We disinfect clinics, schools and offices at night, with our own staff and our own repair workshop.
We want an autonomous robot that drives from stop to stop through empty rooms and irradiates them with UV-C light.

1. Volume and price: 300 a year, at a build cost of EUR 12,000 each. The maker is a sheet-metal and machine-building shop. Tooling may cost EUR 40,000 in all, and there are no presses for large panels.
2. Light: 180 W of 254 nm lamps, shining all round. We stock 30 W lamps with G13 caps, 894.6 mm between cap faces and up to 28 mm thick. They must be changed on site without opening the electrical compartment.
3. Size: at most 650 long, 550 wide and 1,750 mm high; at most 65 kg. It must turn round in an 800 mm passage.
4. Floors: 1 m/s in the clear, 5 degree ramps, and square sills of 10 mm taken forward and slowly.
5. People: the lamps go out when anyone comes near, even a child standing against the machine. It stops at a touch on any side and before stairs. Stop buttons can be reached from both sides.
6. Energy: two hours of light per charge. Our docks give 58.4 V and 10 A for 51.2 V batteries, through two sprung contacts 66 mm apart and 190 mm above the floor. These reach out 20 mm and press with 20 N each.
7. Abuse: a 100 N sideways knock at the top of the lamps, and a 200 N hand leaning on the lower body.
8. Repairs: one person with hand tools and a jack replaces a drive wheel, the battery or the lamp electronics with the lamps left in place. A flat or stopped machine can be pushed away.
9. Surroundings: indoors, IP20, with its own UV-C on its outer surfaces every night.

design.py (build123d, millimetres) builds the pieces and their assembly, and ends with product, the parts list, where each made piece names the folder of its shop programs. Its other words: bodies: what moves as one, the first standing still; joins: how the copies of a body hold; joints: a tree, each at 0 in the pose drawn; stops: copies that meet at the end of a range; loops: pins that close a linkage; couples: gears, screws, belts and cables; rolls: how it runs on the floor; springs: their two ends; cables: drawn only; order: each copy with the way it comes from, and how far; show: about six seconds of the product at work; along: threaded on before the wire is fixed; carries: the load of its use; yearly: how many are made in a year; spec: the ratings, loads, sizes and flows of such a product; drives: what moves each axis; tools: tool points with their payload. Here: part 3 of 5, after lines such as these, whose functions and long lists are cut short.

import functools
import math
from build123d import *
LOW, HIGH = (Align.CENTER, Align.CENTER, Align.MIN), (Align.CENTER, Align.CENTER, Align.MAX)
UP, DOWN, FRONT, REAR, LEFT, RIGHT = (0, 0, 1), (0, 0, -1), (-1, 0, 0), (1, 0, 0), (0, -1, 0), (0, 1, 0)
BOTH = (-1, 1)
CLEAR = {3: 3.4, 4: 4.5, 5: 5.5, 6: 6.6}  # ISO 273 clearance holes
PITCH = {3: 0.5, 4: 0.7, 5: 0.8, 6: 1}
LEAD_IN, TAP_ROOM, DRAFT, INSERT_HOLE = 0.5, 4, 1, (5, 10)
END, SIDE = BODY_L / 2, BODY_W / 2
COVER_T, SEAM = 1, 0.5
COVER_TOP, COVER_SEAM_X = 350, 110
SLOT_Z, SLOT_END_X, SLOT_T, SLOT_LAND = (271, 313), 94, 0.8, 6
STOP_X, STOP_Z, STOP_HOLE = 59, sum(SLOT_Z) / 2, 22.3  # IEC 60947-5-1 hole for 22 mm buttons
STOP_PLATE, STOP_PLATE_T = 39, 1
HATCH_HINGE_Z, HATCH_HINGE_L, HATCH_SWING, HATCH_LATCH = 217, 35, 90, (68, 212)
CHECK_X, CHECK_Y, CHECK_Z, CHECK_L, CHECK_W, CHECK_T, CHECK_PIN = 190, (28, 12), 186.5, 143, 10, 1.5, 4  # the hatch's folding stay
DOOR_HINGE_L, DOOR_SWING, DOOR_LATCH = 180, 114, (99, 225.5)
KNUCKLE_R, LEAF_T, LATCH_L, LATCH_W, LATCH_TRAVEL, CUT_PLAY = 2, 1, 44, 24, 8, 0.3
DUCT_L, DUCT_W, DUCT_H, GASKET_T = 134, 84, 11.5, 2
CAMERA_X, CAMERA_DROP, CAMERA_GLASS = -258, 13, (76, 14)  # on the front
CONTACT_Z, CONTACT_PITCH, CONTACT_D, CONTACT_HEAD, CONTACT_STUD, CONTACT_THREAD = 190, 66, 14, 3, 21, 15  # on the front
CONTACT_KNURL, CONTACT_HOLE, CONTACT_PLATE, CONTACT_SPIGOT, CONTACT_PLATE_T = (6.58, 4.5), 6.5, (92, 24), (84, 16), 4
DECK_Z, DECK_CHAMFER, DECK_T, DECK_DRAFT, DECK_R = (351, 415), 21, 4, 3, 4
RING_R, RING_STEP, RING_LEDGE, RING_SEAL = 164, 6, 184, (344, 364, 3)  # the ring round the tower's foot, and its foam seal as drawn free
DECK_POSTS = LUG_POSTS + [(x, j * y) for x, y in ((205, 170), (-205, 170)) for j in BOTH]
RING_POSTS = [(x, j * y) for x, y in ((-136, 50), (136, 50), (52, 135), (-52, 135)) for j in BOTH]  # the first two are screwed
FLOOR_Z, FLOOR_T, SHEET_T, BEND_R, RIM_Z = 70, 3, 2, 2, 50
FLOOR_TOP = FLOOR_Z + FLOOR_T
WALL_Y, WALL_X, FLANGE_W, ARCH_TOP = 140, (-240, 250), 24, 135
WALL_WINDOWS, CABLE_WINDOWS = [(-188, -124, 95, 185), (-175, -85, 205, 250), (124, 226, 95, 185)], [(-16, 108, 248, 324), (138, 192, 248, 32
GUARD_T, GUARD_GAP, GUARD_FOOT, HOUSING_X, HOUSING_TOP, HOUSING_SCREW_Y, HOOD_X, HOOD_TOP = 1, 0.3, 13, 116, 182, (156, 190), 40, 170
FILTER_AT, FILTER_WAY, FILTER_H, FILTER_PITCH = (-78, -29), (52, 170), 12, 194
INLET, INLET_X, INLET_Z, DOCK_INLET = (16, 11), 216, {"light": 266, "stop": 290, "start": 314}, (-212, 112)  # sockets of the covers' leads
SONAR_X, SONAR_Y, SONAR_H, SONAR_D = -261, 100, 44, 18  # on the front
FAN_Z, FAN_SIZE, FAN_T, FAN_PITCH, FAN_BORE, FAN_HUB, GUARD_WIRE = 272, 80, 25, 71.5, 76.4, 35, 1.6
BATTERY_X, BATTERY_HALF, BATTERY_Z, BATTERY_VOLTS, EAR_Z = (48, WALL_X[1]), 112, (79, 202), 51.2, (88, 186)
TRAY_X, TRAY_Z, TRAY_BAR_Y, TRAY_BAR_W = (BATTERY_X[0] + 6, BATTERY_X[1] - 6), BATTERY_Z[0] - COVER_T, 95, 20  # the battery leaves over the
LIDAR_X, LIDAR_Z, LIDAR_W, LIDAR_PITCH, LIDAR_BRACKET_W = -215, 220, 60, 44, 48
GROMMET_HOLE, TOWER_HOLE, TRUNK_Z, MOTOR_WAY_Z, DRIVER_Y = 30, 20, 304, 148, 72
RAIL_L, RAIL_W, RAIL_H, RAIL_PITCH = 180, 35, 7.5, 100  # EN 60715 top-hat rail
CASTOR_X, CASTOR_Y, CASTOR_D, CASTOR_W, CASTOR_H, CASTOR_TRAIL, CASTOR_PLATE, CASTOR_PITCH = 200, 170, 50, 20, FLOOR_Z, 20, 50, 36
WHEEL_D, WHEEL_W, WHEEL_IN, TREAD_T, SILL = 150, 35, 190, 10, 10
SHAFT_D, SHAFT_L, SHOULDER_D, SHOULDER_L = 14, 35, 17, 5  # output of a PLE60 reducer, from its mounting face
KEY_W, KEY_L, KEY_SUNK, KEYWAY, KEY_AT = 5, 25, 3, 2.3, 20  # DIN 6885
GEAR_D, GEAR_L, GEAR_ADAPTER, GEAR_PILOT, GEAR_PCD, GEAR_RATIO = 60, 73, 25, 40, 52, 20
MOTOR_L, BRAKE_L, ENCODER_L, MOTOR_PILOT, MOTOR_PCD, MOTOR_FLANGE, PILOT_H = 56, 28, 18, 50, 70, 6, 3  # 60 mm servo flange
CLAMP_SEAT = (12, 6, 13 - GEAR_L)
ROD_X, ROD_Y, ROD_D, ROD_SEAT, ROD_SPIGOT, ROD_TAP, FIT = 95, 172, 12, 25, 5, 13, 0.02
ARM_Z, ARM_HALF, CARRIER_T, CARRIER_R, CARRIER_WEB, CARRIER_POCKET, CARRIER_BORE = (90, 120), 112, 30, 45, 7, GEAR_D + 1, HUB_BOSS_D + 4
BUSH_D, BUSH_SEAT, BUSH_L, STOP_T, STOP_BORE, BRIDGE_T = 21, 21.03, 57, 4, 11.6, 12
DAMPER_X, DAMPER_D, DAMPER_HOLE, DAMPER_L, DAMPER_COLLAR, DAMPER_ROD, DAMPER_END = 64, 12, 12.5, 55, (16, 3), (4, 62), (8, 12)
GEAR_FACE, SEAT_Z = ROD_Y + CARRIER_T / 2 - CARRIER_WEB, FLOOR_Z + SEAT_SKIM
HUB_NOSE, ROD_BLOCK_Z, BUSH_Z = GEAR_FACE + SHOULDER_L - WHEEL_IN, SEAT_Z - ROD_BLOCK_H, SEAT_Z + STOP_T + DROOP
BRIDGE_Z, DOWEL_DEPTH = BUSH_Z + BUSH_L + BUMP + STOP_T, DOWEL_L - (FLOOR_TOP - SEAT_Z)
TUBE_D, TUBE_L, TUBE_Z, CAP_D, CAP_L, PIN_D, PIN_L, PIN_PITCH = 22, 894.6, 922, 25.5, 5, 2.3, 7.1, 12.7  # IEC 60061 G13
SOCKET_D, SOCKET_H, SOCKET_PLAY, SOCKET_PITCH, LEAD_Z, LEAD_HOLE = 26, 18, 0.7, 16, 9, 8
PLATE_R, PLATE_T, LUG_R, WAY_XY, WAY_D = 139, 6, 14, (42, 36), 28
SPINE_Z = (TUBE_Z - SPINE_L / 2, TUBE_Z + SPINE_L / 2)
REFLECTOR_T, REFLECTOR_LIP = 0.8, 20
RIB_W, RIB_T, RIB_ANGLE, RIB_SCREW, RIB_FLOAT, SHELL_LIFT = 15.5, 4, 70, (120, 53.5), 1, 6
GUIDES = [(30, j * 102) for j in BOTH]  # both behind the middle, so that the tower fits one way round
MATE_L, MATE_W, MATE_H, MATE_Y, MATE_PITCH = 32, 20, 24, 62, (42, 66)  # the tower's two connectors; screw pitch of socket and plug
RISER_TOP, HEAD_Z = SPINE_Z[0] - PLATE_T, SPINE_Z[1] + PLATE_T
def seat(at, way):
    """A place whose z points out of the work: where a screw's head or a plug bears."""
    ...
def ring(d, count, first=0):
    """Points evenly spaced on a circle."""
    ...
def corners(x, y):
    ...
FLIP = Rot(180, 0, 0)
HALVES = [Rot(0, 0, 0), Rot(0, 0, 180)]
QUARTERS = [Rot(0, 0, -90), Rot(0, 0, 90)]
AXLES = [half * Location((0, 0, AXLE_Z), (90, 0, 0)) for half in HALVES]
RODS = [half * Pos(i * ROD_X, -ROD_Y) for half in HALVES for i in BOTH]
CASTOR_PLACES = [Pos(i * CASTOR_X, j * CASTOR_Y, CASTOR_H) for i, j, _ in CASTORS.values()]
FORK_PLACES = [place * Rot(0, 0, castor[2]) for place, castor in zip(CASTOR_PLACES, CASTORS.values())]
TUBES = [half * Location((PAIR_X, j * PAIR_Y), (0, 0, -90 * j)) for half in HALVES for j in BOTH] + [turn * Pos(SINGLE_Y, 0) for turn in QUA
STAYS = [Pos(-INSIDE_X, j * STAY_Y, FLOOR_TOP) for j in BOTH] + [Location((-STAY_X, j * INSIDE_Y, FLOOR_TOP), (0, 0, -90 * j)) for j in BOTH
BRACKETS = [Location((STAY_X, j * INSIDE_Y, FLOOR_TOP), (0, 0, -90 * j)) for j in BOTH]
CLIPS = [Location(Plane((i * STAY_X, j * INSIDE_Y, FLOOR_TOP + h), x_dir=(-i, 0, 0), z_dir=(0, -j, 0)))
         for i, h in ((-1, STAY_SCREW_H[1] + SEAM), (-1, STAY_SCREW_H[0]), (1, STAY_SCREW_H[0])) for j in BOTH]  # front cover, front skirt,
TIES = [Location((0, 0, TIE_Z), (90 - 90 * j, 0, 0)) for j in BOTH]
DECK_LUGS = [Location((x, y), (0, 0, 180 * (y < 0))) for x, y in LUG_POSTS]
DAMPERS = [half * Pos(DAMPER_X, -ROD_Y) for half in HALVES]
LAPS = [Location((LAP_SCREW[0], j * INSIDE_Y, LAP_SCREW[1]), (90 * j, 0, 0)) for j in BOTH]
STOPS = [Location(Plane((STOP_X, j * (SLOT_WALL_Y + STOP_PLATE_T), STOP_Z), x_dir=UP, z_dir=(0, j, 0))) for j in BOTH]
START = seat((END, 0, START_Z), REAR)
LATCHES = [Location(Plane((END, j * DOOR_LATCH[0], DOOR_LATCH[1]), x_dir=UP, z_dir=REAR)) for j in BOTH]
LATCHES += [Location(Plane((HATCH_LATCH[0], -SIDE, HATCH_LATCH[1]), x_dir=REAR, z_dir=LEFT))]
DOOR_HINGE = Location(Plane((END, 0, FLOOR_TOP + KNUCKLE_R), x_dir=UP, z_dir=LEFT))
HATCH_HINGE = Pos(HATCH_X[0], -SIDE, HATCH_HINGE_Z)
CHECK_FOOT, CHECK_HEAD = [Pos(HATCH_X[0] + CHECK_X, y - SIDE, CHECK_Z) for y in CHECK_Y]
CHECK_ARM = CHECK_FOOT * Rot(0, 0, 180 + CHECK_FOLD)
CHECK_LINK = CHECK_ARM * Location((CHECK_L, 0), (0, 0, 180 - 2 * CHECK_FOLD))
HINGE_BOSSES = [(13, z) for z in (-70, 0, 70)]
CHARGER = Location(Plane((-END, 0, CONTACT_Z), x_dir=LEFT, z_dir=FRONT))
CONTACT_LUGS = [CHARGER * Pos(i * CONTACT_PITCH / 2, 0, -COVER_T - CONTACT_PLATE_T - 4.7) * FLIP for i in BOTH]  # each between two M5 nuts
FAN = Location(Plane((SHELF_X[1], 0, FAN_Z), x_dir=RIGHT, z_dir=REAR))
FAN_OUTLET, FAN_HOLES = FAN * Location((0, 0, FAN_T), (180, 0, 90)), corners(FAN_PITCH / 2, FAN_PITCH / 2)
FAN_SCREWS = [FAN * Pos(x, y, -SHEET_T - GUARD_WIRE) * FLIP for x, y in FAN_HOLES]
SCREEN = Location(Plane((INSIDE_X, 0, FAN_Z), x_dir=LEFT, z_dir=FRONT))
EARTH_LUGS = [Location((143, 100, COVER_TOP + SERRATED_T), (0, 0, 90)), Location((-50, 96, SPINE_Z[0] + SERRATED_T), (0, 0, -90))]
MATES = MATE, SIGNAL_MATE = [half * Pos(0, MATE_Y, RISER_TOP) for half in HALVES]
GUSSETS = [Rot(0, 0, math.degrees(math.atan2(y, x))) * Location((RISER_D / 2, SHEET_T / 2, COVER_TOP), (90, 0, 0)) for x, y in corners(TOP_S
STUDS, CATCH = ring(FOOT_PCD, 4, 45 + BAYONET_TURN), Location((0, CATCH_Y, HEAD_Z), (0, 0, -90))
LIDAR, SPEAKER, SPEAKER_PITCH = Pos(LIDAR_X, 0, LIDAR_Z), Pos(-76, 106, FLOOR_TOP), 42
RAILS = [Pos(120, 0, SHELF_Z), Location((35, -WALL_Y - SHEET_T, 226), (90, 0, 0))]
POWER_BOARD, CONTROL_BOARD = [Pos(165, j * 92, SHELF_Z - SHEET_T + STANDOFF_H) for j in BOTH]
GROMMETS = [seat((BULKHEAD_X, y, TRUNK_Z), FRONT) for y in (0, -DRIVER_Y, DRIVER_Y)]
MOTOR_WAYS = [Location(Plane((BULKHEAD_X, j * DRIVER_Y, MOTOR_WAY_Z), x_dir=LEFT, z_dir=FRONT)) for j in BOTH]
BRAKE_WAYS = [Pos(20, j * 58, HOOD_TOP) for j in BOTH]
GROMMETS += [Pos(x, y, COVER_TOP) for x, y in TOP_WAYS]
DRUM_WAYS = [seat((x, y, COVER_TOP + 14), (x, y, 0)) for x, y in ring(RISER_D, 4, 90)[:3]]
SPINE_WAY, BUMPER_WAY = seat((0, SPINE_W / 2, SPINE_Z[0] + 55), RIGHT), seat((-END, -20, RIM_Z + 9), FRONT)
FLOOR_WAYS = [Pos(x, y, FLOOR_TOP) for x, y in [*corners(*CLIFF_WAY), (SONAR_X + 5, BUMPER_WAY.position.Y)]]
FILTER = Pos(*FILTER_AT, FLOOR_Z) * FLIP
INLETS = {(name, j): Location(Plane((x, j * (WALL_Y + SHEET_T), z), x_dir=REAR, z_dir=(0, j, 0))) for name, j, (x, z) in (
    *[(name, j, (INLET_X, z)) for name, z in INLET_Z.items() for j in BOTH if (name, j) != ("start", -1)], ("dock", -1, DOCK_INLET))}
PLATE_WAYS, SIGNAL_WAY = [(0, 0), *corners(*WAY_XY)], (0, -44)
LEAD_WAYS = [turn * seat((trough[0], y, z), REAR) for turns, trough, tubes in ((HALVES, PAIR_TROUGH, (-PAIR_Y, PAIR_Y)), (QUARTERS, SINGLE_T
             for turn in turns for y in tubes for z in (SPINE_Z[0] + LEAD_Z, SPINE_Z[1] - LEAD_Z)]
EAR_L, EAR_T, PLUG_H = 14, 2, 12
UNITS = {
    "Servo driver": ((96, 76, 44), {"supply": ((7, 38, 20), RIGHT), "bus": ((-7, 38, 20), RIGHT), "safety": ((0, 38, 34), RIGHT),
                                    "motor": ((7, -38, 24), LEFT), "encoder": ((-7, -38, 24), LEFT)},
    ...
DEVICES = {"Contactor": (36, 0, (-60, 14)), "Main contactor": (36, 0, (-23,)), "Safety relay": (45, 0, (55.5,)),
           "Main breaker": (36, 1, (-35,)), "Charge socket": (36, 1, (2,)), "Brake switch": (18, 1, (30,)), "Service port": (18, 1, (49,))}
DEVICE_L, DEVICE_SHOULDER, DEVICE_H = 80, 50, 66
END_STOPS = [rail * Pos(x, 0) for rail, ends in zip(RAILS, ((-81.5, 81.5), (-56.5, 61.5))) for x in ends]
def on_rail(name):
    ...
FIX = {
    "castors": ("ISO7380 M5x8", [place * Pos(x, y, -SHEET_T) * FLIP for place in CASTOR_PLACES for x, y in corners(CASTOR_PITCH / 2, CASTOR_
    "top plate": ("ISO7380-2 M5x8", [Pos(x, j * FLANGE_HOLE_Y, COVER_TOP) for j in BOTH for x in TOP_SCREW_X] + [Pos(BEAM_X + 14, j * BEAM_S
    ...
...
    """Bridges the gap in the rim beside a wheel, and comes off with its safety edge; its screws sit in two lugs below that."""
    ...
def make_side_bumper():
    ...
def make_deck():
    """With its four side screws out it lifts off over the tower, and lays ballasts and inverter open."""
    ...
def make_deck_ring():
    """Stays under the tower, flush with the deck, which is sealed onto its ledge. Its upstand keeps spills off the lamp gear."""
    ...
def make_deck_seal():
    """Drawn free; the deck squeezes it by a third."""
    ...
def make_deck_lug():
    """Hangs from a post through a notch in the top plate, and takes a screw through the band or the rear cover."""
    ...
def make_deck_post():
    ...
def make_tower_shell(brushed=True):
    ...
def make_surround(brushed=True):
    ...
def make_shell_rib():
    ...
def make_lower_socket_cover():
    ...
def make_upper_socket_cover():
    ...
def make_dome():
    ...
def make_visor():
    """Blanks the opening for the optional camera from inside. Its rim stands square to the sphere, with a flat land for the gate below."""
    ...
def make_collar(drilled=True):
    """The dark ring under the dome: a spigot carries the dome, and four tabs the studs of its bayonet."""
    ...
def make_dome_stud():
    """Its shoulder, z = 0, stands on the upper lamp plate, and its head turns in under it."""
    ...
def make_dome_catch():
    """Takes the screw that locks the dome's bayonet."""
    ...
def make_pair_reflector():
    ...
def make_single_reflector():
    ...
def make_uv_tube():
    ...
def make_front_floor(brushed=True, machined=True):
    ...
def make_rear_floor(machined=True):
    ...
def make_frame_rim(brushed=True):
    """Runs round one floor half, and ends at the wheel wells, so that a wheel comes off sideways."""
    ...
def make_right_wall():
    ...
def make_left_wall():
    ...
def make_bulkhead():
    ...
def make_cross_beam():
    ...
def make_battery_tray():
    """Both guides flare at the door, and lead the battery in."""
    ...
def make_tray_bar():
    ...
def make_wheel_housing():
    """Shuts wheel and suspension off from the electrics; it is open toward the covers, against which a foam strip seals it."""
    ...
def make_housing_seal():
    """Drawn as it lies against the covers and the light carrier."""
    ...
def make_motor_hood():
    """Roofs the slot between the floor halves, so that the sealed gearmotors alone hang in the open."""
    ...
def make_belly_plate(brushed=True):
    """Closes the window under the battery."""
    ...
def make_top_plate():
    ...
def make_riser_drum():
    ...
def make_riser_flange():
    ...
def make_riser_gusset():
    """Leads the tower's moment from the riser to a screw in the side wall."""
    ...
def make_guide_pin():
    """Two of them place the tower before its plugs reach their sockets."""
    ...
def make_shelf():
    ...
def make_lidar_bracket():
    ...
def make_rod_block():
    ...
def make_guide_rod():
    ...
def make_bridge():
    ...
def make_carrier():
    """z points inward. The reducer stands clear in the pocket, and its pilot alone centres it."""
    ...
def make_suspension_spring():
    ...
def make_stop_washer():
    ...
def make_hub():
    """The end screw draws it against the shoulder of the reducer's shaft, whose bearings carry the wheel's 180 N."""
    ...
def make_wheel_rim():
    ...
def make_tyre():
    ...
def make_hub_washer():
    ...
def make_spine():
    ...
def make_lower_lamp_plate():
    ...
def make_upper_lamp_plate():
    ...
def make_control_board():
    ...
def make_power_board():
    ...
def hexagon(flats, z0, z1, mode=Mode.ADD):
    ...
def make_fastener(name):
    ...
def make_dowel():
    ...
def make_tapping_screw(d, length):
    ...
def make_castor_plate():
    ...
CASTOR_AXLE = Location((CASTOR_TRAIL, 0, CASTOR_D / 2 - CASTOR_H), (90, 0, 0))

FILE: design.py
def make_castor_fork():
    gap = CASTOR_W + 8
    with BuildPart() as fork:
        with BuildSketch(Plane.XZ):
            span(-14, 16, -13, -9.2)
            with Locations((CASTOR_TRAIL, CASTOR_D / 2 - CASTOR_H)):
                Circle(7)
            make_hull()
        extrude(amount=gap / 2 + SHEET_T, both=True)
        block(-CASTOR_D, CASTOR_D, -gap / 2, gap / 2, -CASTOR_H, -11.2, Mode.SUBTRACT)
        disc(34, -9.2, -5.7)  # lower ball race
        bore(8.2, -12, 0)
        with Locations(CASTOR_AXLE):
            Cylinder(2.5, gap)
            for i in BOTH:
                disc(9, i * gap / 2, i * (gap / 2 + 4))
    return fork.part


def make_castor_wheel():
    with BuildPart() as wheel:
        Cylinder(CASTOR_D / 2, CASTOR_W)
        fillet(wheel.edges().filter_by(GeomType.CIRCLE), 3)
        Cylinder(6, CASTOR_W + 7.6)
        bore(5.2, -CASTOR_W, CASTOR_W)
    return wheel.part


def plug(at, way):
    """A keyed socket with its plug."""
    with Locations(seat(at, way)):
        block(-6, 6, -6, 6, -1, 5)
        block(-4.5, 4.5, -4.5, 4.5, 5, PLUG_H)
        block(4.5, 5.7, -1.5, 1.5, 5, PLUG_H - 3)


def square_flange(z0, z1):
    with BuildSketch(Plane.XY.offset(z0)) as section:
        RectangleRounded(GEAR_D + 0.2, GEAR_D + 0.2, 5)
    extrude(section.sketch, z1 - z0)


def make_reducer_housing():
    """z = 0 is its output face."""
    with BuildPart() as case:
        disc(GEAR_D - 2 * FIT, -GEAR_L, 0)
        square_flange(-GEAR_L, GEAR_ADAPTER - GEAR_L)
        disc(GEAR_PILOT - FIT, 0, PILOT_H)
        bore(SHOULDER_D + 0.1, -GEAR_L, PILOT_H)
        bore(42.1, -40.2, -6)
        bore(40, -GEAR_L, -6)
        bore(MOTOR_PILOT, -GEAR_L, PILOT_H + LEAD_IN - GEAR_L)
        bore(5, -11, 0, ring(GEAR_PCD, 4))
        bore(4, -GEAR_L, 13 - GEAR_L, ring(MOTOR_PCD, 4, 45))
        drill(8, [seat(CLAMP_SEAT, LEFT)], GEAR_D)  # way to the clamp's screw
    return case.part


def make_reducer_output():
    """The planet carrier and its keyed shaft."""
    with BuildPart() as shaft:
        disc(42, -40, -6.2)
        disc(SHOULDER_D, -10, SHOULDER_L)
        disc(SHAFT_D - FIT, 0, SHAFT_L)
        chamfer(rims(shaft, (SHAFT_D - FIT, SHAFT_L)), LEAD_IN)
        bore(10.2, -40, -20)
        bore(5, SHAFT_L - 11, SHAFT_L)
        with BuildSketch(Plane((SHAFT_D / 2 - KEY_SUNK, 0, KEY_AT), x_dir=UP, z_dir=REAR)):
            SlotOverall(KEY_L, KEY_W)
        extrude(amount=KEY_W, mode=Mode.SUBTRACT)
    return shaft.part


def make_reducer_sun():
    """The sun gear and the clamp that takes the motor's shaft."""
    with BuildPart() as sun:
        disc(38, 6 - GEAR_L, 20 - GEAR_L)
        disc(20, 6 - GEAR_L, -40.5)
        disc(10, -41, -20.5)
        bore(SHAFT_D, -GEAR_L, 30 - GEAR_L)
        block(0, GEAR_D, -0.75, 0.75, -GEAR_L, 26 - GEAR_L, Mode.SUBTRACT)
        drill(7.5, [seat(CLAMP_SEAT, LEFT)], 20)
        drill(CLEAR[4], [seat(CLAMP_SEAT, RIGHT)], CLAMP_SEAT[1])
        drill(4, [seat(CLAMP_SEAT, RIGHT)], GEAR_D)
    return sun.part


def make_key():
    with BuildPart() as key:
        with BuildSketch():
            SlotOverall(KEY_L, KEY_W)
        extrude(amount=KEY_W)
    return key.part


MOTOR_PLUGS = {"motor": (0, GEAR_D / 2 - 1, -26), "brake": (0, GEAR_D / 2 - 2, -MOTOR_L - BRAKE_L / 2), "encoder": (0, GEAR_D / 2 - 3, -MOTOR_L - BRAKE_L - ENCODER_L / 2)}


def make_motor_stator():
    """z = 0 is its flange."""
    with BuildPart() as case:
        disc(GEAR_D - 1, -MOTOR_L, 0)
        square_flange(-MOTOR_FLANGE, 0)
        disc(MOTOR_PILOT - FIT, 0, PILOT_H)
        bore(SHAFT_D + 0.1, -MOTOR_L, PILOT_H)
        bore(31, 8 - MOTOR_L, -10)
        bore(CLEAR[4], -MOTOR_FLANGE, 0, ring(MOTOR_PCD, 4, 45))
        plug(MOTOR_PLUGS["motor"], RIGHT)
    return case.part


def make_motor_rotor():
    with BuildPart() as rotor:
        disc(SHAFT_D, -MOTOR_L, 30)
        disc(30, 8.2 - MOTOR_L, -10.2)
        disc(8, -MOTOR_L - BRAKE_L - 10, -MOTOR_L)
    return rotor.part


def make_motor_brake():
    with BuildPart() as brake:
        disc(GEAR_D - 2, -MOTOR_L - BRAKE_L, -MOTOR_L)
        bore(8.2, -MOTOR_L - BRAKE_L, -MOTOR_L)
        bore(SHAFT_D + 4, -MOTOR_L - 2, -MOTOR_L)
        plug(MOTOR_PLUGS["brake"], RIGHT)
    return brake.part


def make_motor_encoder():
    face = -MOTOR_L - BRAKE_L
    with BuildPart() as encoder:
        disc(GEAR_D - 5, face - ENCODER_L, face)
        fillet(encoder.edges().sort_by(Axis.Z)[0], 2)
        bore(8.2, face - 11, face)
        plug(MOTOR_PLUGS["encoder"], RIGHT)
    return encoder.part


def make_ball_bush():
    with BuildPart() as bush:
        disc(BUSH_D, 0, BUSH_L)
        chamfer(bush.edges().filter_by(GeomType.CIRCLE), 0.4)
        bore(ROD_D + 2 * FIT, 0, BUSH_L)
    return bush.part


def make_damper_body():
    """Its collar, z = 0, stands on the carrier's arm."""
    with BuildPart() as body:
        disc(DAMPER_D, -DAMPER_L, 0)
        chamfer(rims(body, (DAMPER_D, -DAMPER_L)), LEAD_IN)
        hexagon(DAMPER_COLLAR[0], 0, DAMPER_COLLAR[1])
        bore(DAMPER_ROD[0] + 0.1, 10 - DAMPER_L, DAMPER_COLLAR[1])
    return body.part


def make_damper_rod():
    """Its end, z = 0, is screwed under the bridge."""
    with BuildPart() as rod:
        disc(DAMPER_ROD[0], -DAMPER_ROD[1], 0)
        hexagon(DAMPER_END[0], -DAMPER_END[1], 0)
        bore(4, 2 - DAMPER_END[1], 0)
    return rod.part


def make_damper_nut():
    with BuildPart() as nut:
        hexagon(DAMPER_COLLAR[0], -4, 0)
        bore(DAMPER_D, -4, 0)
    return nut.part


def make_lamp_socket():
    """G13 twist socket: the pins enter by the slot along +x, and a quarter turn locks them in the contact springs."""
    floor = SOCKET_H - PIN_L
    with BuildPart() as socket:
        disc(SOCKET_D, 0, SOCKET_H)
        bore(PIN_PITCH + PIN_D, floor, SOCKET_H)
        disc(PIN_PITCH - PIN_D - 0.1, floor, SOCKET_H)
        block(-PIN_PITCH / 2, SOCKET_D, -1.4, 1.4, floor, SOCKET_H, Mode.SUBTRACT)
        bore(3, 0, 8, ring(SOCKET_PITCH, 2, 90))
    return socket.part


def hinge_leaf(length, fixed, leaf):
    """One half of a hinge about z, with five knuckles; leaf gives the x and y limits of its plate."""
    step = length / 5
    spots = [(-length / 2 + k * step, k % 2 != fixed) for k in range(5)]
    block(*leaf, -length / 2, length / 2)
    for z, own in spots:
        if own:
            disc(2 * KNUCKLE_R - 0.1, z, z + step)
    for z, own in spots:
        if not own:
            bore(2 * KNUCKLE_R + 0.7, z - 0.1, z + step + 0.1)
    disc(2 if fixed else 2.1, -length / 2, length / 2, mode=Mode.ADD if fixed else Mode.SUBTRACT)


def make_door_hinge_base():
    with BuildPart() as half:
        hinge_leaf(DOOR_HINGE_L, True, (-KNUCKLE_R, LEAF_T - KNUCKLE_R, 0, 20))
        bosses = [seat((KNUCKLE_R, y, z), REAR) for y, z in HINGE_BOSSES]
        with Locations(*bosses):
            Cylinder(4.5, 2 * KNUCKLE_R, align=HIGH)
        drill(4, bosses)
    return half.part


def make_door_hinge_leaf(length=DOOR_HINGE_L):
    with BuildPart() as half:
        hinge_leaf(length, False, (0, 18, COVER_T, COVER_T + 0.9))
    return half.part


def make_hatch_hinge_base():
    with BuildPart() as half:
        hinge_leaf(HATCH_HINGE_L, True, (-10, 0, COVER_T, COVER_T + 0.9))
    return half.part


def make_hatch_hinge_leaf():
    return make_door_hinge_leaf(HATCH_HINGE_L)


CHECK_LEVELS = [(k * (CHECK_T + 0.2) - CHECK_T, k * (CHECK_T + 0.2)) for k in range(4)]  # foot, arm, link and head lie one on the other


def check_rivet(x, level, way):
    """A rivet from this level of the stay through the next, with a sunk head."""
    start, end = CHECK_LEVELS[level][way > 0], CHECK_LEVELS[level + way][way > 0]
    disc(CHECK_PIN, start, end, [(x, 0)])
    disc(CHECK_PIN + 2, end - 0.5 * way, end, [(x, 0)])


def check_eye(x, level, way):
    end = CHECK_LEVELS[level][way > 0]
    bore(CHECK_PIN + 0.1, *CHECK_LEVELS[level], [(x, 0)])
    bore(CHECK_PIN + 2.2, end - 0.6 * way, end, [(x, 0)])


def check_bracket(reach, level, way):
    with BuildPart() as bracket:
        block(-8, 8, -reach, CHECK_W / 2, *CHECK_LEVELS[level])
        block(-8, 8, -reach, CHECK_T - reach, CHECK_LEVELS[level][way > 0], CHECK_LEVELS[level][way > 0] - 18 * way)
        check_rivet(0, level, way)
    return bracket.part


def check_bar(level):
    with BuildSketch(Plane.XY.offset(CHECK_LEVELS[level][0])) as view:
        SlotCenterPoint((CHECK_L / 2, 0), (CHECK_L, 0), CHECK_W)
    extrude(view.sketch, CHECK_T)
    check_eye(0, level, 1)


def make_check_foot():
    return check_bracket(CHECK_Y[0] - COVER_T, 0, 1)


def make_check_head():
    return check_bracket(CHECK_Y[1] - COVER_T, 3, -1)


def make_check_arm():
    """Its lug meets the link before the elbow is straight, so a push on the hatch folds it again."""
    head = Vector(CHECK_X, CHECK_Y[1]).rotate(Axis.Z, -HATCH_SWING)
    elbow = 2 * math.degrees(math.acos((head - Vector(CHECK_X, CHECK_Y[0])).length / 2 / CHECK_L))
    with BuildPart() as arm:
        check_bar(1)
        check_rivet(CHECK_L, 1, 1)
        with Locations(Location((CHECK_L, 0), (0, 0, elbow))):
            block(0, 18, -CHECK_W / 2, -1, *CHECK_LEVELS[1])
            block(8, 18, -CHECK_W / 2 - CHECK_T, -CHECK_W / 2, CHECK_LEVELS[1][0], CHECK_LEVELS[2][1])
    return arm.part


def make_check_link():
    with BuildPart() as link:
        check_bar(2)
        check_eye(CHECK_L, 2, -1)
    return link.part


def make_latch_body():
    """Snap-in slide latch; z = 0 is the panel's face, and the bolt points along +x."""
    x, y = LATCH_L / 2, LATCH_W / 2
    with BuildPart() as body:
        block(-x, x, -y, y, -10, 0.8)
        block(-12, 12, -y - 0.6, y + 0.6, 0, 0.8)
        block(-x - 2, x + 2, -y - 3, y + 3, -2.5, -COVER_T)
        block(3 - x, x - 3, 2 - y, y - 2, -8, 1, Mode.SUBTRACT)
        block(0, LATCH_L, -7.1, 7.1, -6.1, -2.9, Mode.SUBTRACT)
    return body.part


def make_latch_slider():
    x, y = LATCH_L / 2 - 3, LATCH_W / 2 - 2.1
    with BuildPart() as slider:
        block(LATCH_TRAVEL - x, x, -y, y, -7.9, 0.6)
        block(LATCH_TRAVEL - x + 2, 0, 1.5 - y, y - 1.5, -6, 1, Mode.SUBTRACT)
        block(x, x + 17, -7, 7, -6, -3)
        block(x + 13.5, x + 17, -7, 7, -3, -COVER_T - SEAM)
    return slider.part


def make_stop_plate():
    """The square backing plate, clamped under a stop button's bezel."""
    with BuildPart() as plate:
        with BuildSketch():
            RectangleRounded(STOP_PLATE, STOP_PLATE, 2)
            holes(STOP_HOLE, [(0, 0)])
        extrude(amount=-STOP_PLATE_T)
    return plate.part


def make_stop_button_body():
    with BuildPart() as body:
        disc(29.5, 0, 11)
        fillet(body.edges().sort_by(Axis.Z)[-1], 1.2)
        disc(22, -13, 0)
        bore(18.3, 5, 11)
    return body.part


def make_stop_button_head():
    with BuildPart() as head:
        disc(30, 20, 39)
        fillet(head.edges().sort_by(Axis.Z)[-1], 9.5)
        fillet(head.edges().sort_by(Axis.Z)[0], 1.5)
        disc(18, 10.2, 20)
        with BuildSketch(Plane.XY.offset(39)):  # arrows that show the way to turn
            for angle, tip in zip((0, 120, 240), ring(11.4, 3)):
                SlotArc(CenterArc((0, 0), 5.7, angle, 60), 1)
                with Locations(tip):
                    RegularPolygon(2.1, 3, rotation=angle + 30)
        extrude(amount=-0.7, mode=Mode.SUBTRACT)
    return head.part


def make_stop_button_nut():
    with BuildPart() as nut:
        disc(29, -8, -2)
        bore(2.9, -8, 0, ring(29, 12))
        bore(22, -8, 0)
    return nut.part


def make_stop_button_contacts():
    with BuildPart() as contacts:
        block(-14.75, 14.75, -14.75, 14.75, -19, -13)
        fillet(contacts.edges().filter_by(Axis.Z), 2)
        for i in BOTH:
            block(i * 0.15, i * 9.85, -19, 19, -47, -19)
        bore(6.5, -47, -46, corners(5, 14))  # sunk terminal screws
    return contacts.part


def make_start_button_body():
    with BuildPart() as body:
        disc(22, 0, 2)
        chamfer(body.edges().sort_by(Axis.Z)[-1], 0.8)
        disc(19, -16, 0)
        disc(17, -30, -16)
        bore(14.7, -3.1, 2)
        disc(9, -37, -30)  # potted lead
    return body.part


def make_start_button():
    with BuildPart() as button:
        disc(14.5, -0.5, 2.3)
        fillet(button.edges().sort_by(Axis.Z)[-1], 0.25)
    return button.part


def make_start_button_nut():
    with BuildPart() as nut:
        hexagon(22, -5, -2)
        bore(19.08, -5, 0)
    return nut.part


def make_ring_terminal():
    with BuildPart() as lug:
        disc(10, 0, 1)
        block(-3, 3, 0, 10, 0, 1)
        block(-3, 3, 10, 18, 0, 5)
        bore(5.3, 0, 1)
    return lug.part


def make_grommet(hole=GROMMET_HOLE, way=24, out=35, sheet=SHEET_T, lip=2.5):
    with BuildPart() as grommet:
        disc(out, 0, lip)
        disc(hole, -sheet, 0)
        disc(out, -sheet - lip, -sheet)
        bore(way, -sheet - lip, lip)
    return grommet.part


def make_tower_grommet():
    return make_grommet(TOWER_HOLE, 15, 23, SHEET_T, 2)


def make_plate_grommet():
    return make_grommet(WAY_D, 24, 31, PLATE_T, 1.5)


def make_lead_grommet():
    return make_grommet(LEAD_HOLE, 5, 10, REFLECTOR_T, 1)


def make_rim_grommet():
    return make_grommet(LEAD_HOLE, 4, 10, SHEET_T, 0.8)


def make_floor_grommet():
    return make_grommet(LEAD_HOLE, 4, 10, FLOOR_T, 0.8)


def make_hood_grommet():
    return make_grommet(LEAD_HOLE, 4, 10, GUARD_T, 0.8)


def make_motor_grommet():
    """Split, and closed round the motor's and the encoder's cable."""
    with BuildPart() as grommet:
        add(make_grommet())
        disc(GROMMET_HOLE, -SHEET_T, 0)
        bore(5.5, -SHEET_T, 0, ring(14, 2))
    return grommet.part


def make_lead_socket():
    """Snaps into the wall, whose outer face is z = 0; a groove takes the plug's key."""
    x, y = INLET[0] / 2, INLET[1] / 2
    with BuildPart() as socket:
        block(-x, x, -y, y, -14, 0)
        block(-x - 2, x + 2, -y - 2, y + 2, 0, 1.5)
        block(-x - 0.5, x + 0.5, -2, 2, -SHEET_T - 1.5, -SHEET_T)
        block(1 - x, x - 1, 2 - y, y - 2, -9, 1.5, Mode.SUBTRACT)
        block(1, 4, 0, y - 1, -9, 1.5, Mode.SUBTRACT)
    return socket.part


def make_lead_plug():
    x, y = INLET[0] / 2, INLET[1] / 2
    with BuildPart() as body:
        block(1 - x, x - 1, 2 - y, y - 2, -8, 1.5)
        chamfer(body.faces().sort_by(Axis.Z)[0].edges(), LEAD_IN)
        block(1.1, 3.9, 0, y - 1.1, -7, 1.5)
        block(-x, x, -y, y, 1.5, 1.5 + PLUG_H)
    return body.part


def make_filter_frame():
    """Hangs under the floor, z = 0; the mat slides out forward."""
    x, y = FILTER_WAY[0] / 2, FILTER_WAY[1] / 2
    with BuildPart() as frame:
        block(-x - 5, x + 7, -y - 7, y + 7, 0, FILTER_H)
        with BuildSketch():
            RectangleRounded(2 * EAR_L, FILTER_PITCH + EAR_L, 3)
            holes(CLEAR[4], ring(FILTER_PITCH, 2, 90))
        extrude(amount=EAR_T)
        block(-x - 5, x + 5, -y - 5, y + 5, 0, FILTER_H - EAR_T, Mode.SUBTRACT)
        with GridLocations(0, 10, 1, FILTER_WAY[1] // 10):
            Box(2 * x, 8, FILTER_H, align=LOW, mode=Mode.SUBTRACT)
    return frame.part


def make_filter_mat():
    with BuildPart() as mat:
        Box(FILTER_WAY[0] + 10, FILTER_WAY[1] + 10, FILTER_H - EAR_T, align=LOW)
    return mat.part


def make_edge_trim(window):
    """A U-section laid all round a window of the right wall."""
    with BuildPart() as trim:
        for grow, z0, z1 in ((3, -1, 0), (0, 0, SHEET_T), (3, SHEET_T, SHEET_T + 1)):
            with BuildSketch(Plane.XZ.offset(-WALL_Y - z1)):
                for by, mode in ((grow, Mode.ADD), (-1, Mode.SUBTRACT)):
                    span(*[limit + i * by for limit, i in zip(window, 2 * BOTH)], 10 + by, mode)
            extrude(amount=z1 - z0)
    return trim.part


def make_tower_socket():
    """z = 0 is the face of the riser's flange."""
    with BuildPart() as socket:
        Box(MATE_L, MATE_W, MATE_H, align=HIGH)
        with BuildSketch():
            RectangleRounded(MATE_PITCH[0] + 9, MATE_W, 3)
            holes(CLEAR[3], ring(MATE_PITCH[0], 2))
        extrude(amount=EAR_T)
        block(2 - MATE_L / 2, MATE_L / 2 - 2, 2 - MATE_W / 2, MATE_W / 2 - 2, -13, EAR_T, Mode.SUBTRACT)
        chamfer(socket.faces().sort_by(Axis.Z)[-1].inner_wires().sort_by(SortBy.LENGTH)[-1].edges(), 1)
    return socket.part


def make_tower_plug():
    with BuildPart() as hood:
        block(-MATE_L / 2, MATE_L / 2, -MATE_W / 2, MATE_W / 2, PLATE_T, MATE_H)
        with BuildSketch(Plane.XY.offset(PLATE_T)):
            RectangleRounded(MATE_PITCH[1] + 10, MATE_W, 3)
            holes(CLEAR[4], ring(MATE_PITCH[1], 2))
        extrude(amount=1)
        block(2.2 - MATE_L / 2, MATE_L / 2 - 2.2, 2.2 - MATE_W / 2, MATE_W / 2 - 2.2, -12, PLATE_T)
        chamfer(hood.faces().sort_by(Axis.Z)[0].edges(), 1)
    return hood.part


BATTERY_PLUGS = {name: (BATTERY_X[1] + 9, 76 * j, BATTERY_Z[1] - 14) for name, j in zip(("power", "data"), BOTH)}


def make_battery():
    (x0, x1), (z0, z1) = BATTERY_X, BATTERY_Z
    with BuildPart() as battery:
        block(x0, x1, -BATTERY_HALF, BATTERY_HALF, z0, z1)
        fillet(battery.edges().filter_by(Axis.X), 4)
        block(x1, x1 + SHEET_T, 3 - WALL_Y, WALL_Y - 3, *EAR_Z)  # face plate with ears
        drill(CLEAR[6], seats("battery"), SHEET_T)  # a size up: the shelf's screws draw the walls in
        for j in BOTH:
            block(x1, x1 + 20, j * 40, j * 48, 132, 142)
        block(x1 + 16, x1 + 20, -48, 48, 132, 142)  # handle
        for x, y, z in BATTERY_PLUGS.values():
            block(x1, x1 + 17, y - 10, y + 10, z - 25, z)
            plug((x, y, z), UP)
    return battery.part


LIDAR_PLUGS = {"data": (LIDAR_W / 2, -15, 14), "field": (LIDAR_W / 2, 7, 14)}


def make_lidar():
    with BuildPart() as lidar:
        with BuildSketch():
            RectangleRounded(LIDAR_W, LIDAR_W, 8)
        extrude(amount=48)
        with Locations((0, 0, 48)):
            Cone(LIDAR_W / 2 - 0.5, LIDAR_W / 2 - 2, 42, align=LOW)
        fillet(lidar.edges().sort_by(Axis.Z)[-1], 2)
        bore(3, 0, 6, ring(LIDAR_PITCH, 2, 90))
        for at in LIDAR_PLUGS.values():
            plug(at, REAR)
    return lidar.part


def make_loudspeaker():
    """It faces down, onto the grille in the floor."""
    with BuildPart() as speaker:
        with BuildSketch():
            RectangleRounded(52, 52, 5)
            holes(CLEAR[3], corners(SPEAKER_PITCH / 2, SPEAKER_PITCH / 2))
        extrude(amount=2)
        with Locations((0, 0, 2)):
            Cone(23.5, 15, 18, align=LOW)
        disc(40, 20, 34)
        Cone(21, 8, 10, align=LOW, mode=Mode.SUBTRACT)
    return speaker.part


def make_fan_frame():
    """z = 0 is its outlet."""
    with BuildPart() as frame:
        with BuildSketch(Plane.XY, Plane.XY.offset(FAN_T - 4)):
            RectangleRounded(FAN_SIZE, FAN_SIZE, 3.6)
            holes(4.3, FAN_HOLES)
        extrude(amount=4)
        disc(FAN_SIZE - 0.4, 0, FAN_T)
        bore(FAN_BORE, 0, FAN_T)
        with BuildSketch():
            Circle(FAN_HUB / 2)
            for angle in (0, 90):
                Rectangle(FAN_BORE + 1, 4.2, rotation=angle)
        extrude(amount=3)
        block(-1.45, 1.45, -FAN_SIZE, 1 - FAN_HUB / 2, 0, 1.45, Mode.SUBTRACT)  # the leads' channel
    return frame.part


def make_fan_rotor():
    low, high, tip = 3.4, FAN_T - 0.5, FAN_BORE / 2 - 1.06
    with BuildPart() as blade:
        for r, lean in ((FAN_HUB / 2 - 0.6, 48), (tip + 2, 28)):
            c, s = math.cos(math.radians(lean)), math.sin(math.radians(lean))
            half = 0.47 * (high - low - 0.8) / s
            with BuildSketch(Plane((r, 0, (low + high) / 2), (0, c, s), REAR)):
                with BuildLine():
                    ThreePointArc((-half, 0), (0, 0.14 * half + 1.03), (half, 0))
                    ThreePointArc((half, 0), (0, 0.14 * half), (-half, 0))
                make_face()
        loft()
        disc(2 * tip, low, high, mode=Mode.INTERSECT)
    with BuildPart() as rotor:
        disc(FAN_HUB, low, high)
        fillet(rotor.edges().sort_by(Axis.Z)[-1], 1.4)
        with PolarLocations(0, 7):
            add(blade.part)
    return rotor.part


def make_fan_gasket():
    """Drawn free; the fan squeezes it by a quarter."""
    with BuildPart() as gasket:
        with BuildSketch():
            RectangleRounded(FAN_SIZE, FAN_SIZE, 3.6)
            holes(FAN_BORE - 2, [(0, 0)])
        extrude(amount=GASKET_T)
    return gasket.part


def make_fan_guard():
    with BuildPart() as guard:
        with BuildSketch():
            for d in range(FAN_SIZE - 4, 20, -13):
                Circle(d / 2)
                Circle(d / 2 - GUARD_WIRE, mode=Mode.SUBTRACT)
            for angle in (45, -45):
                Rectangle(FAN_PITCH * math.sqrt(2), GUARD_WIRE, rotation=angle)
            with Locations(*FAN_HOLES):
                Circle(4.5)
            holes(5.8, FAN_HOLES)
        extrude(amount=-GUARD_WIRE)
    return guard.part


def make_unit(name):
    """A cased unit with two ears, cooling grooves and its plugs."""
    (length, width, height), plugs, _ = UNITS[name]
    with BuildPart() as unit:
        with BuildSketch():
            RectangleRounded(length, width, 3)
        extrude(amount=height)
        with BuildSketch():
            RectangleRounded(length + 2 * EAR_L, width - 12, 3)
            holes(CLEAR[4], ring(length + EAR_L, 2))
        extrude(amount=EAR_T)
        if width > 70:
            with Locations((0, 0, height)):
                with GridLocations(0, 9, 1, int(width / 9) - 1):
                    Box(length, 5, 5, align=HIGH, mode=Mode.SUBTRACT)
        if name == "Radio":
            disc(9, height, height + 70, ring(length - 16, 2))  # aerials
        if name in ("Person sensor", "Low person sensor"):
            block(3 - length / 2, length / 2 - 3, -width / 2 - 0.5, 0, height - 26, height - 3)  # the aerial looks out through the dome or the deck
        if name == "Sonar":
            with Locations(seat((0, 0, SONAR_H), RIGHT)):
                Cylinder(SONAR_D / 2, END + SONAR_X, align=LOW)
        if name == "Cliff sensor":
            bore(6, height - 0.5, height, ring(10, 2))  # sender and receiver
        if name == "Depth camera":
            glass = Plane((0, END + CAMERA_X, CAMERA_DROP), x_dir=REAR, z_dir=RIGHT)
            with BuildSketch(glass):
                SlotOverall(*CAMERA_GLASS)
            extrude(amount=-width / 2)
            drill(9, [glass.location * Pos(x, 0) for x in (-25, 0, 25)], 0.5)  # two lenses and the projector
        for at, way in plugs.values():
            plug(at, way)
    return unit.part


def make_mounting_rail():
    with BuildPart() as rail:
        block(-RAIL_L / 2, RAIL_L / 2, -13.5, 13.5, 0, RAIL_H)
        block(-RAIL_L / 2, RAIL_L / 2, -RAIL_W / 2, RAIL_W / 2, RAIL_H - 1, RAIL_H)
        block(-RAIL_L, RAIL_L, -12.5, 12.5, 1, RAIL_H, Mode.SUBTRACT)
        bore(CLEAR[4], 0, 1, ring(RAIL_PITCH, 2))
    return rail.part


def rail_clip(x):
    block(-x, x, -RAIL_W / 2, RAIL_W / 2, RAIL_H - 1, RAIL_H, Mode.SUBTRACT)
    block(-x, x, 0.6 - RAIL_W / 2, RAIL_W / 2 - 0.6, 0, RAIL_H, Mode.SUBTRACT)


def make_end_stop():
    with BuildPart() as stop:
        block(-3, 3, -22, 22, 3, 35)
        rail_clip(3)
    return stop.part


def make_device(name):
    """A modular device that clips onto the rail."""
    x = DEVICES[name][0] / 2
    with BuildPart() as device:
        block(-x, x, -DEVICE_L / 2, DEVICE_L / 2, 3, DEVICE_SHOULDER)
        block(-x, x, -22.5, 22.5, DEVICE_SHOULDER, DEVICE_H)
        rail_clip(x)
        if name in ("Main breaker", "Brake switch"):
            block(2 - x, x - 2, 0, 7, DEVICE_H, DEVICE_H + 9)
        elif name == "Charge socket":
            bore(20, DEVICE_H - 15, DEVICE_H)
            disc(3, DEVICE_H - 15, DEVICE_H - 3, ring(9, 3))
        elif name == "Service port":
            for y in (-16, -4, 8):
                block(-7, 7, y, y + 7, DEVICE_H - 12, DEVICE_H, Mode.SUBTRACT)
    return device.part


def fasteners(standard):
    return [place * make_fastener(standard) for name, places in FIX.values() if name == standard for place in places]


def at(places, piece, shift=Pos()):
    return [place * shift * piece for place in places]


if __name__ == "__main__":
    gear, motor, wheel = Pos(0, 0, GEAR_FACE), Pos(0, 0, GEAR_FACE - GEAR_L), Pos(0, 0, WHEEL_IN)
    foot, head = Pos(0, 0, SPINE_Z[0]), Pos(0, 0, SPINE_Z[1]) * FLIP
    contacts, walls = [CHARGER * Pos(i * CONTACT_PITCH / 2, 0) for i in BOTH], [Pos(0, -2 * WALL_Y - SHEET_T), Pos()]
    assembly = Compound(children=[
        Pos(0, 0, FLOOR_Z) * make_front_floor(),  # Front floor-1
        Pos(0, 0, FLOOR_Z) * make_rear_floor(),  # Rear floor-1

        *at(HALVES, make_frame_rim()),  # Frame rim
        Pos() * make_left_wall(),  # Left wall-1
        Pos() * make_right_wall(),  # Right wall-1
        Pos() * make_bulkhead(),  # Bulkhead-1
        Pos() * make_cross_beam(),  # Cross beam-1
        *at([Location((TRAY_X[0], j * TRAY_BAR_Y, (FLOOR_TOP + TRAY_Z) / 2), (0, 90, 0)) for j in BOTH], make_tray_bar()),  # Tray bar
        Pos() * make_battery_tray(),  # Battery tray-1
        *at(HALVES, make_wheel_housing()),  # Wheel housing
        *at(HALVES, make_housing_seal()),  # Housing seal
        Pos() * make_motor_hood(),  # Motor hood-1
        Pos(0, 0, FLOOR_Z - GUARD_T) * make_belly_plate(),  # Belly plate-1
        FILTER * make_filter_frame(),  # Filter frame-1
        FILTER * make_filter_mat(),  # Filter mat-1
        Pos() * make_top_plate(),  # Top plate-1
        Pos() * make_riser_drum(),  # Riser drum-1
        Pos(0, 0, RISER_TOP - FLOOR_T) * make_riser_flange(),  # Riser flange-1
        *at(GUSSETS, make_riser_gusset()),  # Riser gusset
        *at([Pos(x, y, RISER_TOP) for x, y in GUIDES], make_guide_pin()),  # Guide pin
        Pos() * make_shelf(),  # Shelf-1
        Pos() * make_lidar_bracket(),  # Lidar bracket-1
        *at(CASTOR_PLACES, make_castor_plate()),  # Castor plate
        *at(FORK_PLACES, make_castor_fork()),  # Castor fork
        *at(FORK_PLACES, make_castor_wheel(), CASTOR_AXLE),  # Castor wheel
        *at(RODS, make_rod_block(), Pos(0, 0, ROD_BLOCK_Z)),  # Rod block
        *at(RODS, make_guide_rod(), Pos(0, 0, SEAT_Z - ROD_SEAT)),  # Guide rod
        *at([rod * Pos(0, 0, z) for z in (SEAT_Z, BRIDGE_Z - STOP_T) for rod in RODS], make_stop_washer()),  # Stop washer
        *at(RODS, make_ball_bush(), Pos(0, 0, BUSH_Z)),  # Ball bush
        *at(RODS, make_suspension_spring(), Pos(0, 0, ARM_Z[1])),  # Suspension spring
        *at(DAMPERS, make_damper_body(), Pos(0, 0, ARM_Z[1])),  # Damper body
        *at(DAMPERS, make_damper_rod(), Pos(0, 0, BRIDGE_Z)),  # Damper rod
        *at(DAMPERS, make_damper_nut(), Pos(0, 0, ARM_Z[0])),  # Damper nut
        *at(HALVES, make_bridge(), Pos(0, -ROD_Y, BRIDGE_Z)),  # Bridge
        *at(AXLES, make_carrier(), Location((0, 0, ROD_Y), (0, 180, 0))),  # Carrier
        *at(AXLES, make_reducer_housing(), gear),  # Reducer housing
        *at(AXLES, make_reducer_output(), gear),  # Reducer output
        *at(AXLES, make_reducer_sun(), gear),  # Reducer sun
        *at(AXLES, make_motor_stator(), motor),  # Motor stator
        *at(AXLES, make_motor_rotor(), motor),  # Motor rotor
        *at(AXLES, make_motor_brake(), motor),  # Motor brake
        *at(AXLES, make_motor_encoder(), motor),  # Motor encoder
        *at(AXLES, make_key(), Location((SHAFT_D / 2 - KEY_SUNK, 0, GEAR_FACE + KEY_AT), (0, 90, 0))),  # Key
        *at(AXLES, make_hub(), wheel),  # Hub
        *at(AXLES, make_wheel_rim(), wheel),  # Wheel rim
        *at(AXLES, make_tyre(), wheel),  # Tyre
        *at(AXLES, make_hub_washer(), Pos(0, 0, WHEEL_IN + WHEEL_W)),  # Hub washer
        Pos() * make_front_skirt(),  # Front skirt-1
        Pos() * make_front_cover(),  # Front cover-1
        Pos() * make_rear_cover(),  # Rear cover-1
        Pos() * make_left_skirt(),  # Left skirt-1
        Pos() * make_right_skirt(),  # Right skirt-1
        Pos() * make_left_light_carrier(),  # Left light carrier-1
        Pos() * make_right_light_carrier(),  # Right light carrier-1
        Pos() * make_left_light(),  # Left light-1
        Pos() * make_right_light(),  # Right light-1
        *at(BRACKETS, make_skirt_bracket()),  # Skirt bracket
        *at(STAYS, make_cover_stay()),  # Cover stay
        *at(CLIPS, make_cover_clip()),  # Cover clip
        *at(TIES, make_skirt_tie()),  # Skirt tie
        *at(LAPS, make_lap_plate()),  # Lap plate
        Pos() * make_hatch(),  # Hatch-1
        Pos() * make_hatch_rib(),  # Hatch rib-1
        CHECK_FOOT * make_check_foot(),  # Check foot-1
        CHECK_ARM * make_check_arm(),  # Check arm-1
        CHECK_LINK * make_check_link(),  # Check link-1
        CHECK_HEAD * make_check_head(),  # Check head-1
        HATCH_HINGE * make_hatch_hinge_base(),  # Hatch hinge base-1
        HATCH_HINGE * make_hatch_hinge_leaf(),  # Hatch hinge leaf-1
        Pos() * make_battery_door(),  # Battery door-1
        DOOR_HINGE * make_door_hinge_base(),  # Door hinge base-1
        DOOR_HINGE * make_door_hinge_leaf(),  # Door hinge leaf-1
        *at(LATCHES[:2], make_latch_body()),  # Door latch body
        *at(LATCHES[:2], make_latch_slider()),  # Door latch slider
        LATCHES[2] * make_latch_body(),  # Hatch latch body-1
        LATCHES[2] * make_latch_slider(),  # Hatch latch slider-1
        SCREEN * make_vent_screen(),  # Vent screen-1
        SCREEN * Pos(0, 0, COVER_T) * make_fan_duct(),  # Fan duct-1
        Pos() * make_band(),  # Band-1
        Pos() * make_band_lip(),  # Band lip-1
        Pos(0, 0, SLOT_Z[0] - SLOT_T) * make_slot_floor(),  # Slot floor-1
        Pos(0, 0, SLOT_Z[1]) * make_slot_ceiling(),  # Slot ceiling-1
        Pos() * make_slot_wall(),  # Slot wall-1
        Pos() * make_slot_apron(),  # Slot apron-1
        *at(STOPS, make_stop_plate()),  # Stop plate
        *at(STOPS, make_stop_button_body()),  # Stop button body
        *at(STOPS, make_stop_button_head()),  # Stop button head
        *at(STOPS, make_stop_button_nut()),  # Stop button nut
        *at(STOPS, make_stop_button_contacts()),  # Stop button contacts
        START * make_start_button_body(),  # Start button body-1
        START * make_start_button(),  # Start button-1
        START * Pos(0, 0, 2 - COVER_T) * make_start_button_nut(),  # Start button nut-1
        CHARGER * make_contact_block(),  # Contact block-1
        CHARGER * Pos(0, 0, -COVER_T) * FLIP * make_contact_backing(),  # Contact backing-1
        *at(contacts, make_charge_contact(), Pos(0, 0, CONTACT_PLATE_T)),  # Charge contact
        *at(CONTACT_LUGS + EARTH_LUGS, make_ring_terminal()),  # Ring terminal
        *at(HALVES, make_bumper()),  # Bumper
        *at(HALVES, make_side_rail()),  # Side rail
        *at(HALVES, make_side_bumper(), Location((0, -SIDE - SHEET_T, RIM_Z), (0, 0, 180))),  # Side bumper
        Pos() * make_deck(),  # Deck-1
        Pos() * make_deck_ring(),  # Deck ring-1
        Pos(0, 0, DECK_Z[1] - RING_STEP) * make_deck_seal(),  # Deck seal-1
        *at(DECK_LUGS, make_deck_lug()),  # Deck lug
        *at([Pos(x, y, COVER_TOP) for x, y in DECK_POSTS + RING_POSTS], make_deck_post()),  # Deck post
        Pos(0, 0, RISER_TOP) * make_lower_lamp_plate(),  # Lower lamp plate-1
        foot * make_spine(),  # Spine-1
        Pos(0, 0, SPINE_Z[1]) * make_upper_lamp_plate(),  # Upper lamp plate-1
        *at(HALVES, make_pair_reflector(), foot),  # Pair reflector
        *at(QUARTERS, make_single_reflector(), foot),  # Single reflector
        *at([tube * end for end in (foot, head) for tube in TUBES], make_lamp_socket()),  # Lamp socket
        *at(TUBES, make_uv_tube(), Pos(0, 0, TUBE_Z)),  # UV lamp
        *at(HALVES, make_tower_shell()),  # Tower shell
        *at([half * Pos(0, 0, z) for half in HALVES for z in (SPINE_Z[0] + RIB_FLOAT, HEAD_Z)], make_shell_rib()),  # Shell rib
        *at(HALVES, make_surround()),  # Surround
        *at(TUBES[4:], make_lower_socket_cover(), foot),  # Lower socket cover
        *at(TUBES[4:], make_upper_socket_cover(), head),  # Upper socket cover
        Pos() * make_collar(),  # Collar-1
        *at([Pos(x, y, HEAD_Z) for x, y in STUDS], make_dome_stud()),  # Dome stud
        CATCH * make_dome_catch(),  # Dome catch-1
        Pos() * make_dome(),  # Dome-1
        Pos() * make_visor(),  # Visor-1
        MATE * make_tower_socket(),  # Tower socket-1
        MATE * make_tower_plug(),  # Tower plug-1
        SIGNAL_MATE * make_tower_socket(),  # Signal socket-1
        SIGNAL_MATE * make_tower_plug(),  # Signal plug-1
        Pos() * make_battery(),  # Battery-1
        LIDAR * make_lidar(),  # Lidar-1
        SPEAKER * make_loudspeaker(),  # Loudspeaker-1
        FAN_OUTLET * make_fan_frame(),  # Fan frame-1
        FAN_OUTLET * make_fan_rotor(),  # Fan rotor-1
        SCREEN * Pos(0, 0, COVER_T + DUCT_H) * make_fan_gasket(),  # Fan gasket-1
        FAN * Pos(0, 0, -SHEET_T) * make_fan_guard(),  # Finger guard-1
        *at(FAN_SCREWS, make_tapping_screw(5.5, 9.5)),  # Fan screw
        POWER_BOARD * make_power_board(),  # Power board-1
        CONTROL_BOARD * make_control_board(),  # Control board-1
        *at(UNITS["Servo driver"][2], make_unit("Servo driver")),  # Servo driver
        *at(UNITS["Computer"][2], make_unit("Computer")),  # Computer
        *at(UNITS["Converter 24 V"][2], make_unit("Converter 24 V")),  # Converter 24 V
        *at(UNITS["Converter 12 V"][2], make_unit("Converter 12 V")),  # Converter 12 V
        *at(UNITS["Gyroscope"][2], make_unit("Gyroscope")),  # Gyroscope
        *at(UNITS["Inverter"][2], make_unit("Inverter")),  # Inverter
        *at(UNITS["Ballast"][2], make_unit("Ballast")),  # Ballast
        *at(UNITS["Radio"][2], make_unit("Radio")),  # Radio
        *at(UNITS["Person sensor"][2], make_unit("Person sensor")),  # Person sensor
        *at(UNITS["Low person sensor"][2], make_unit("Low person sensor")),  # Low person sensor
        *at(UNITS["Sonar"][2], make_unit("Sonar")),  # Sonar
        *at(UNITS["Cliff sensor"][2], make_unit("Cliff sensor")),  # Cliff sensor
        *at(UNITS["Depth camera"][2], make_unit("Depth camera")),  # Depth camera
        *at(UNITS["Standby battery"][2], make_unit("Standby battery")),  # Standby battery
        *at(RAILS, make_mounting_rail()),  # Mounting rail
        *at(on_rail("Contactor"), make_device("Contactor")),  # Contactor
        *at(on_rail("Main contactor"), make_device("Main contactor")),  # Main contactor
        *at(on_rail("Safety relay"), make_device("Safety relay")),  # Safety relay
        *at(on_rail("Main breaker"), make_device("Main breaker")),  # Main breaker
        *at(on_rail("Charge socket"), make_device("Charge socket")),  # Charge socket
        *at(on_rail("Brake switch"), make_device("Brake switch")),  # Brake switch
        *at(on_rail("Service port"), make_device("Service port")),  # Service port
        *at(END_STOPS, make_end_stop()),  # End stop
        *at(GROMMETS, make_grommet()),  # Grommet
        *at([*DRUM_WAYS, SPINE_WAY], make_tower_grommet()),  # Tower grommet
        *at([Pos(x, y, HEAD_Z) for x, y in (*PLATE_WAYS, SIGNAL_WAY)], make_plate_grommet()),  # Plate grommet
        BUMPER_WAY * make_rim_grommet(),  # Rim grommet-1
        *at(FLOOR_WAYS, make_floor_grommet()),  # Floor grommet
        *at(BRAKE_WAYS, make_hood_grommet()),  # Hood grommet
        *at(MOTOR_WAYS, make_motor_grommet()),  # Motor grommet
        *at([*INLETS.values()][:-1], make_lead_socket()),  # Lead socket
        *at([*INLETS.values()][:-1], make_lead_plug()),  # Lead plug
        INLETS["dock", -1] * make_lead_socket(),  # Dock socket-1
        INLETS["dock", -1] * make_lead_plug(),  # Dock plug-1
        *at(walls, make_edge_trim(CABLE_WINDOWS[0])),  # Long edge trim
        *at(walls, make_edge_trim(CABLE_WINDOWS[1])),  # Short edge trim
        *at(LEAD_WAYS, make_lead_grommet()),  # Lead grommet
        *fasteners("ISO7380 M3x6"),  # Button screw M3x6
        *fasteners("ISO7380 M4x6"),  # Button screw M4x6
        *fasteners("ISO7380 M4x8"),  # Button screw M4x8
        *fasteners("ISO7380 M4x10"),  # Button screw M4x10
        *fasteners("ISO7380 M5x8"),  # Button screw M5x8
        *fasteners("ISO7380 M5x20"),  # Button screw M5x20
        *fasteners("ISO7380-2 M5x8"),  # Flange screw M5x8
        *fasteners("ISO4762 M4x16"),  # Cap screw M4x16
        *fasteners("ISO4762 M4x20"),  # Cap screw M4x20
        *fasteners("ISO4762 M5x12"),  # Cap screw M5x12
        *fasteners("ISO4762 M6x16"),  # Cap screw M6x16
        *fasteners("ISO4762 M6x20"),  # Cap screw M6x20
        *fasteners("ISO10642 M3x8"),  # Countersunk screw M3x8
        *fasteners("ISO10642 M3x12"),  # Countersunk screw M3x12
        *fasteners("ISO10642 M5x16"),  # Countersunk screw M5x16
        *at(seats("shell pegs", "left dowels", "right dowels"), make_dowel()),  # Dowel 4x12
        *fasteners("DIN6798 M4"),  # Serrated washer M4
        *fasteners("DIN6798 M5"),  # Serrated washer M5
        *fasteners("ISO4032 M5"),  # Nut M5
        *fasteners("CLINCH M4"),  # Clinch nut M4
        *fasteners("CLINCH M5"),  # Clinch nut M5
        *fasteners("CLINCH M6"),  # Clinch nut M6
        *fasteners("STANDOFF M3x10"),  # Standoff M3x10
        *fasteners("INSERT M4x8"),  # Insert M4x8
    ])


# The product's tables

FASTENER_WORDS = {"ISO7380": "Button screw", "ISO7380-2": "Flange screw", "ISO4762": "Cap screw", "ISO10642": "Countersunk screw", "ISO4032": "Nut",
                  "ISO2338": "Dowel", "DIN6798": "Serrated washer", "CLINCH": "Clinch nut", "STANDOFF": "Standoff", "INSERT": "Insert"}


def fastener_name(standard):
    kind, size = standard.split()
    return f"{FASTENER_WORDS[kind]} {size}"


def fixings(*groups):
    """The names of the copies in these groups of FIX."""
    names, count = [], {}
    for group, (standard, places) in FIX.items():
        first = count.get(standard, 0)
        count[standard] = first + len(places)
        if group in groups:
            names += [f"{fastener_name(standard)}-{k + 1}" for k in range(first, count[standard])]
    return names


def copies(name, count, first=1):
    return [f"{name}-{first + k}" for k in range(count)]


def point(place, *local):
    return [round(v, 3) for v in (place * Pos(*local)).position]


def way(place, *local):
    """A direction of the place's own; its z if none is given."""
    return [round(v, 5) for v in (place * Pos(*(local or UP))).position - place.position]


def tapped(d, points, z0, z1, male=False, pitch=None):
    return [{"male": male, "d": d, "pitch": pitch or PITCH[d], "from": [x, y, z0], "to": [x, y, z1]} for x, y in points]


STEEL, SHEET, LIGHT_SHEET, BILLET = "mild steel S235", "steel DC01", "aluminium 5052-H32", "aluminium 6061-T6"
BRIGHT_SHEET = "aluminium 1050-H14"  # left bare: an anodised skin would swallow the UV-C
PALE, SILVER, GREY, DARK, BLACK = "#d4d4d2 paint", "#c6c6c4 paint", "#b2b2b0 paint", "#353535 paint", "#1f1f1f paint"
MADE = [
    (STEEL, BLACK, "Front floor, Rear floor, Frame rim, Left wall, Right wall, Bulkhead, Cross beam, Tray bar, Top plate, Riser drum, Riser flange, Riser gusset, Guide pin"),
    (SHEET, BLACK, "Battery tray, Battery door"),
    (SHEET, PALE, "Front cover, Rear cover, Hatch, Hatch rib, Cover stay, Cover clip, Lap plate, Vent screen, Fan duct"),
    (SHEET, DARK, "Front skirt, Left skirt, Right skirt, Skirt bracket, Skirt tie, Side rail, Band, Band lip, Slot floor, Slot ceiling, Slot wall, Slot apron"),
    (SHEET, "zinc steel", "Lidar bracket, Dome catch, Deck lug"),
    (SHEET, "blackened steel", "Hub washer"),
    (LIGHT_SHEET, "aluminium", "Shelf, Wheel housing, Motor hood, Belly plate"),
    (BRIGHT_SHEET, "#9aa0a6 polished aluminium", "Single reflector"),
    (LIGHT_SHEET, "#4a4a48 anodised aluminium", "Pair reflector, Lower lamp plate, Upper lamp plate"),  # the dose counts the paired tubes' direct light alone
    (LIGHT_SHEET, SILVER, "Tower shell, Shell rib"),
    (LIGHT_SHEET, "#454545 paint", "Surround"),
    (BILLET, "#242424 anodised aluminium", "Rod block, Bridge, Carrier, Hub, Wheel rim"),
    ("aluminium 6063-T6", "aluminium", "Spine"),
    ("hardened shaft steel", "ground steel", "Guide rod"),
    ("spring steel", "spring steel", "Suspension spring"),
    ("rubber NR", "black rubber", "Stop washer"),
    ("TPU", "black rubber", "Tyre"),
    ("acrylic", "white plastic", "Left light carrier, Right light carrier"),
    ("acetal (POM)", "black plastic", "Contact block, Contact backing"),
    ("copper", "nickel", "Charge contact"),
    ("ABS", GREY, "Deck, Deck ring"),
    ("ABS", "grey plastic", "Deck post, Dome stud"),
    ("ABS", DARK, "Collar"),
    ("ABS", SILVER, "Dome, Visor"),
    ("PA12", SILVER, "Lower socket cover, Upper socket cover"),
    ("FR4", "green plastic", "Control board, Power board"),
]
pieces = {name: {"folder": name.lower().replace(" ", "_"), "material": material, "finish": finish} for material, finish, names in MADE for name in names.split(", ")}
pieces["Charge contact"]["threads"] = tapped(5, [(0, 0)], CONTACT_THREAD - CONTACT_STUD, -CONTACT_STUD, True)
pieces |= {fastener_name(standard): {"bought": standard} for standard, _ in FIX.values()}
pieces["Fan screw"] = {"bought": "TAPPING 5.5x9.5"}
pieces["Cap screw M5x12"]["finish"] = "blackened steel"
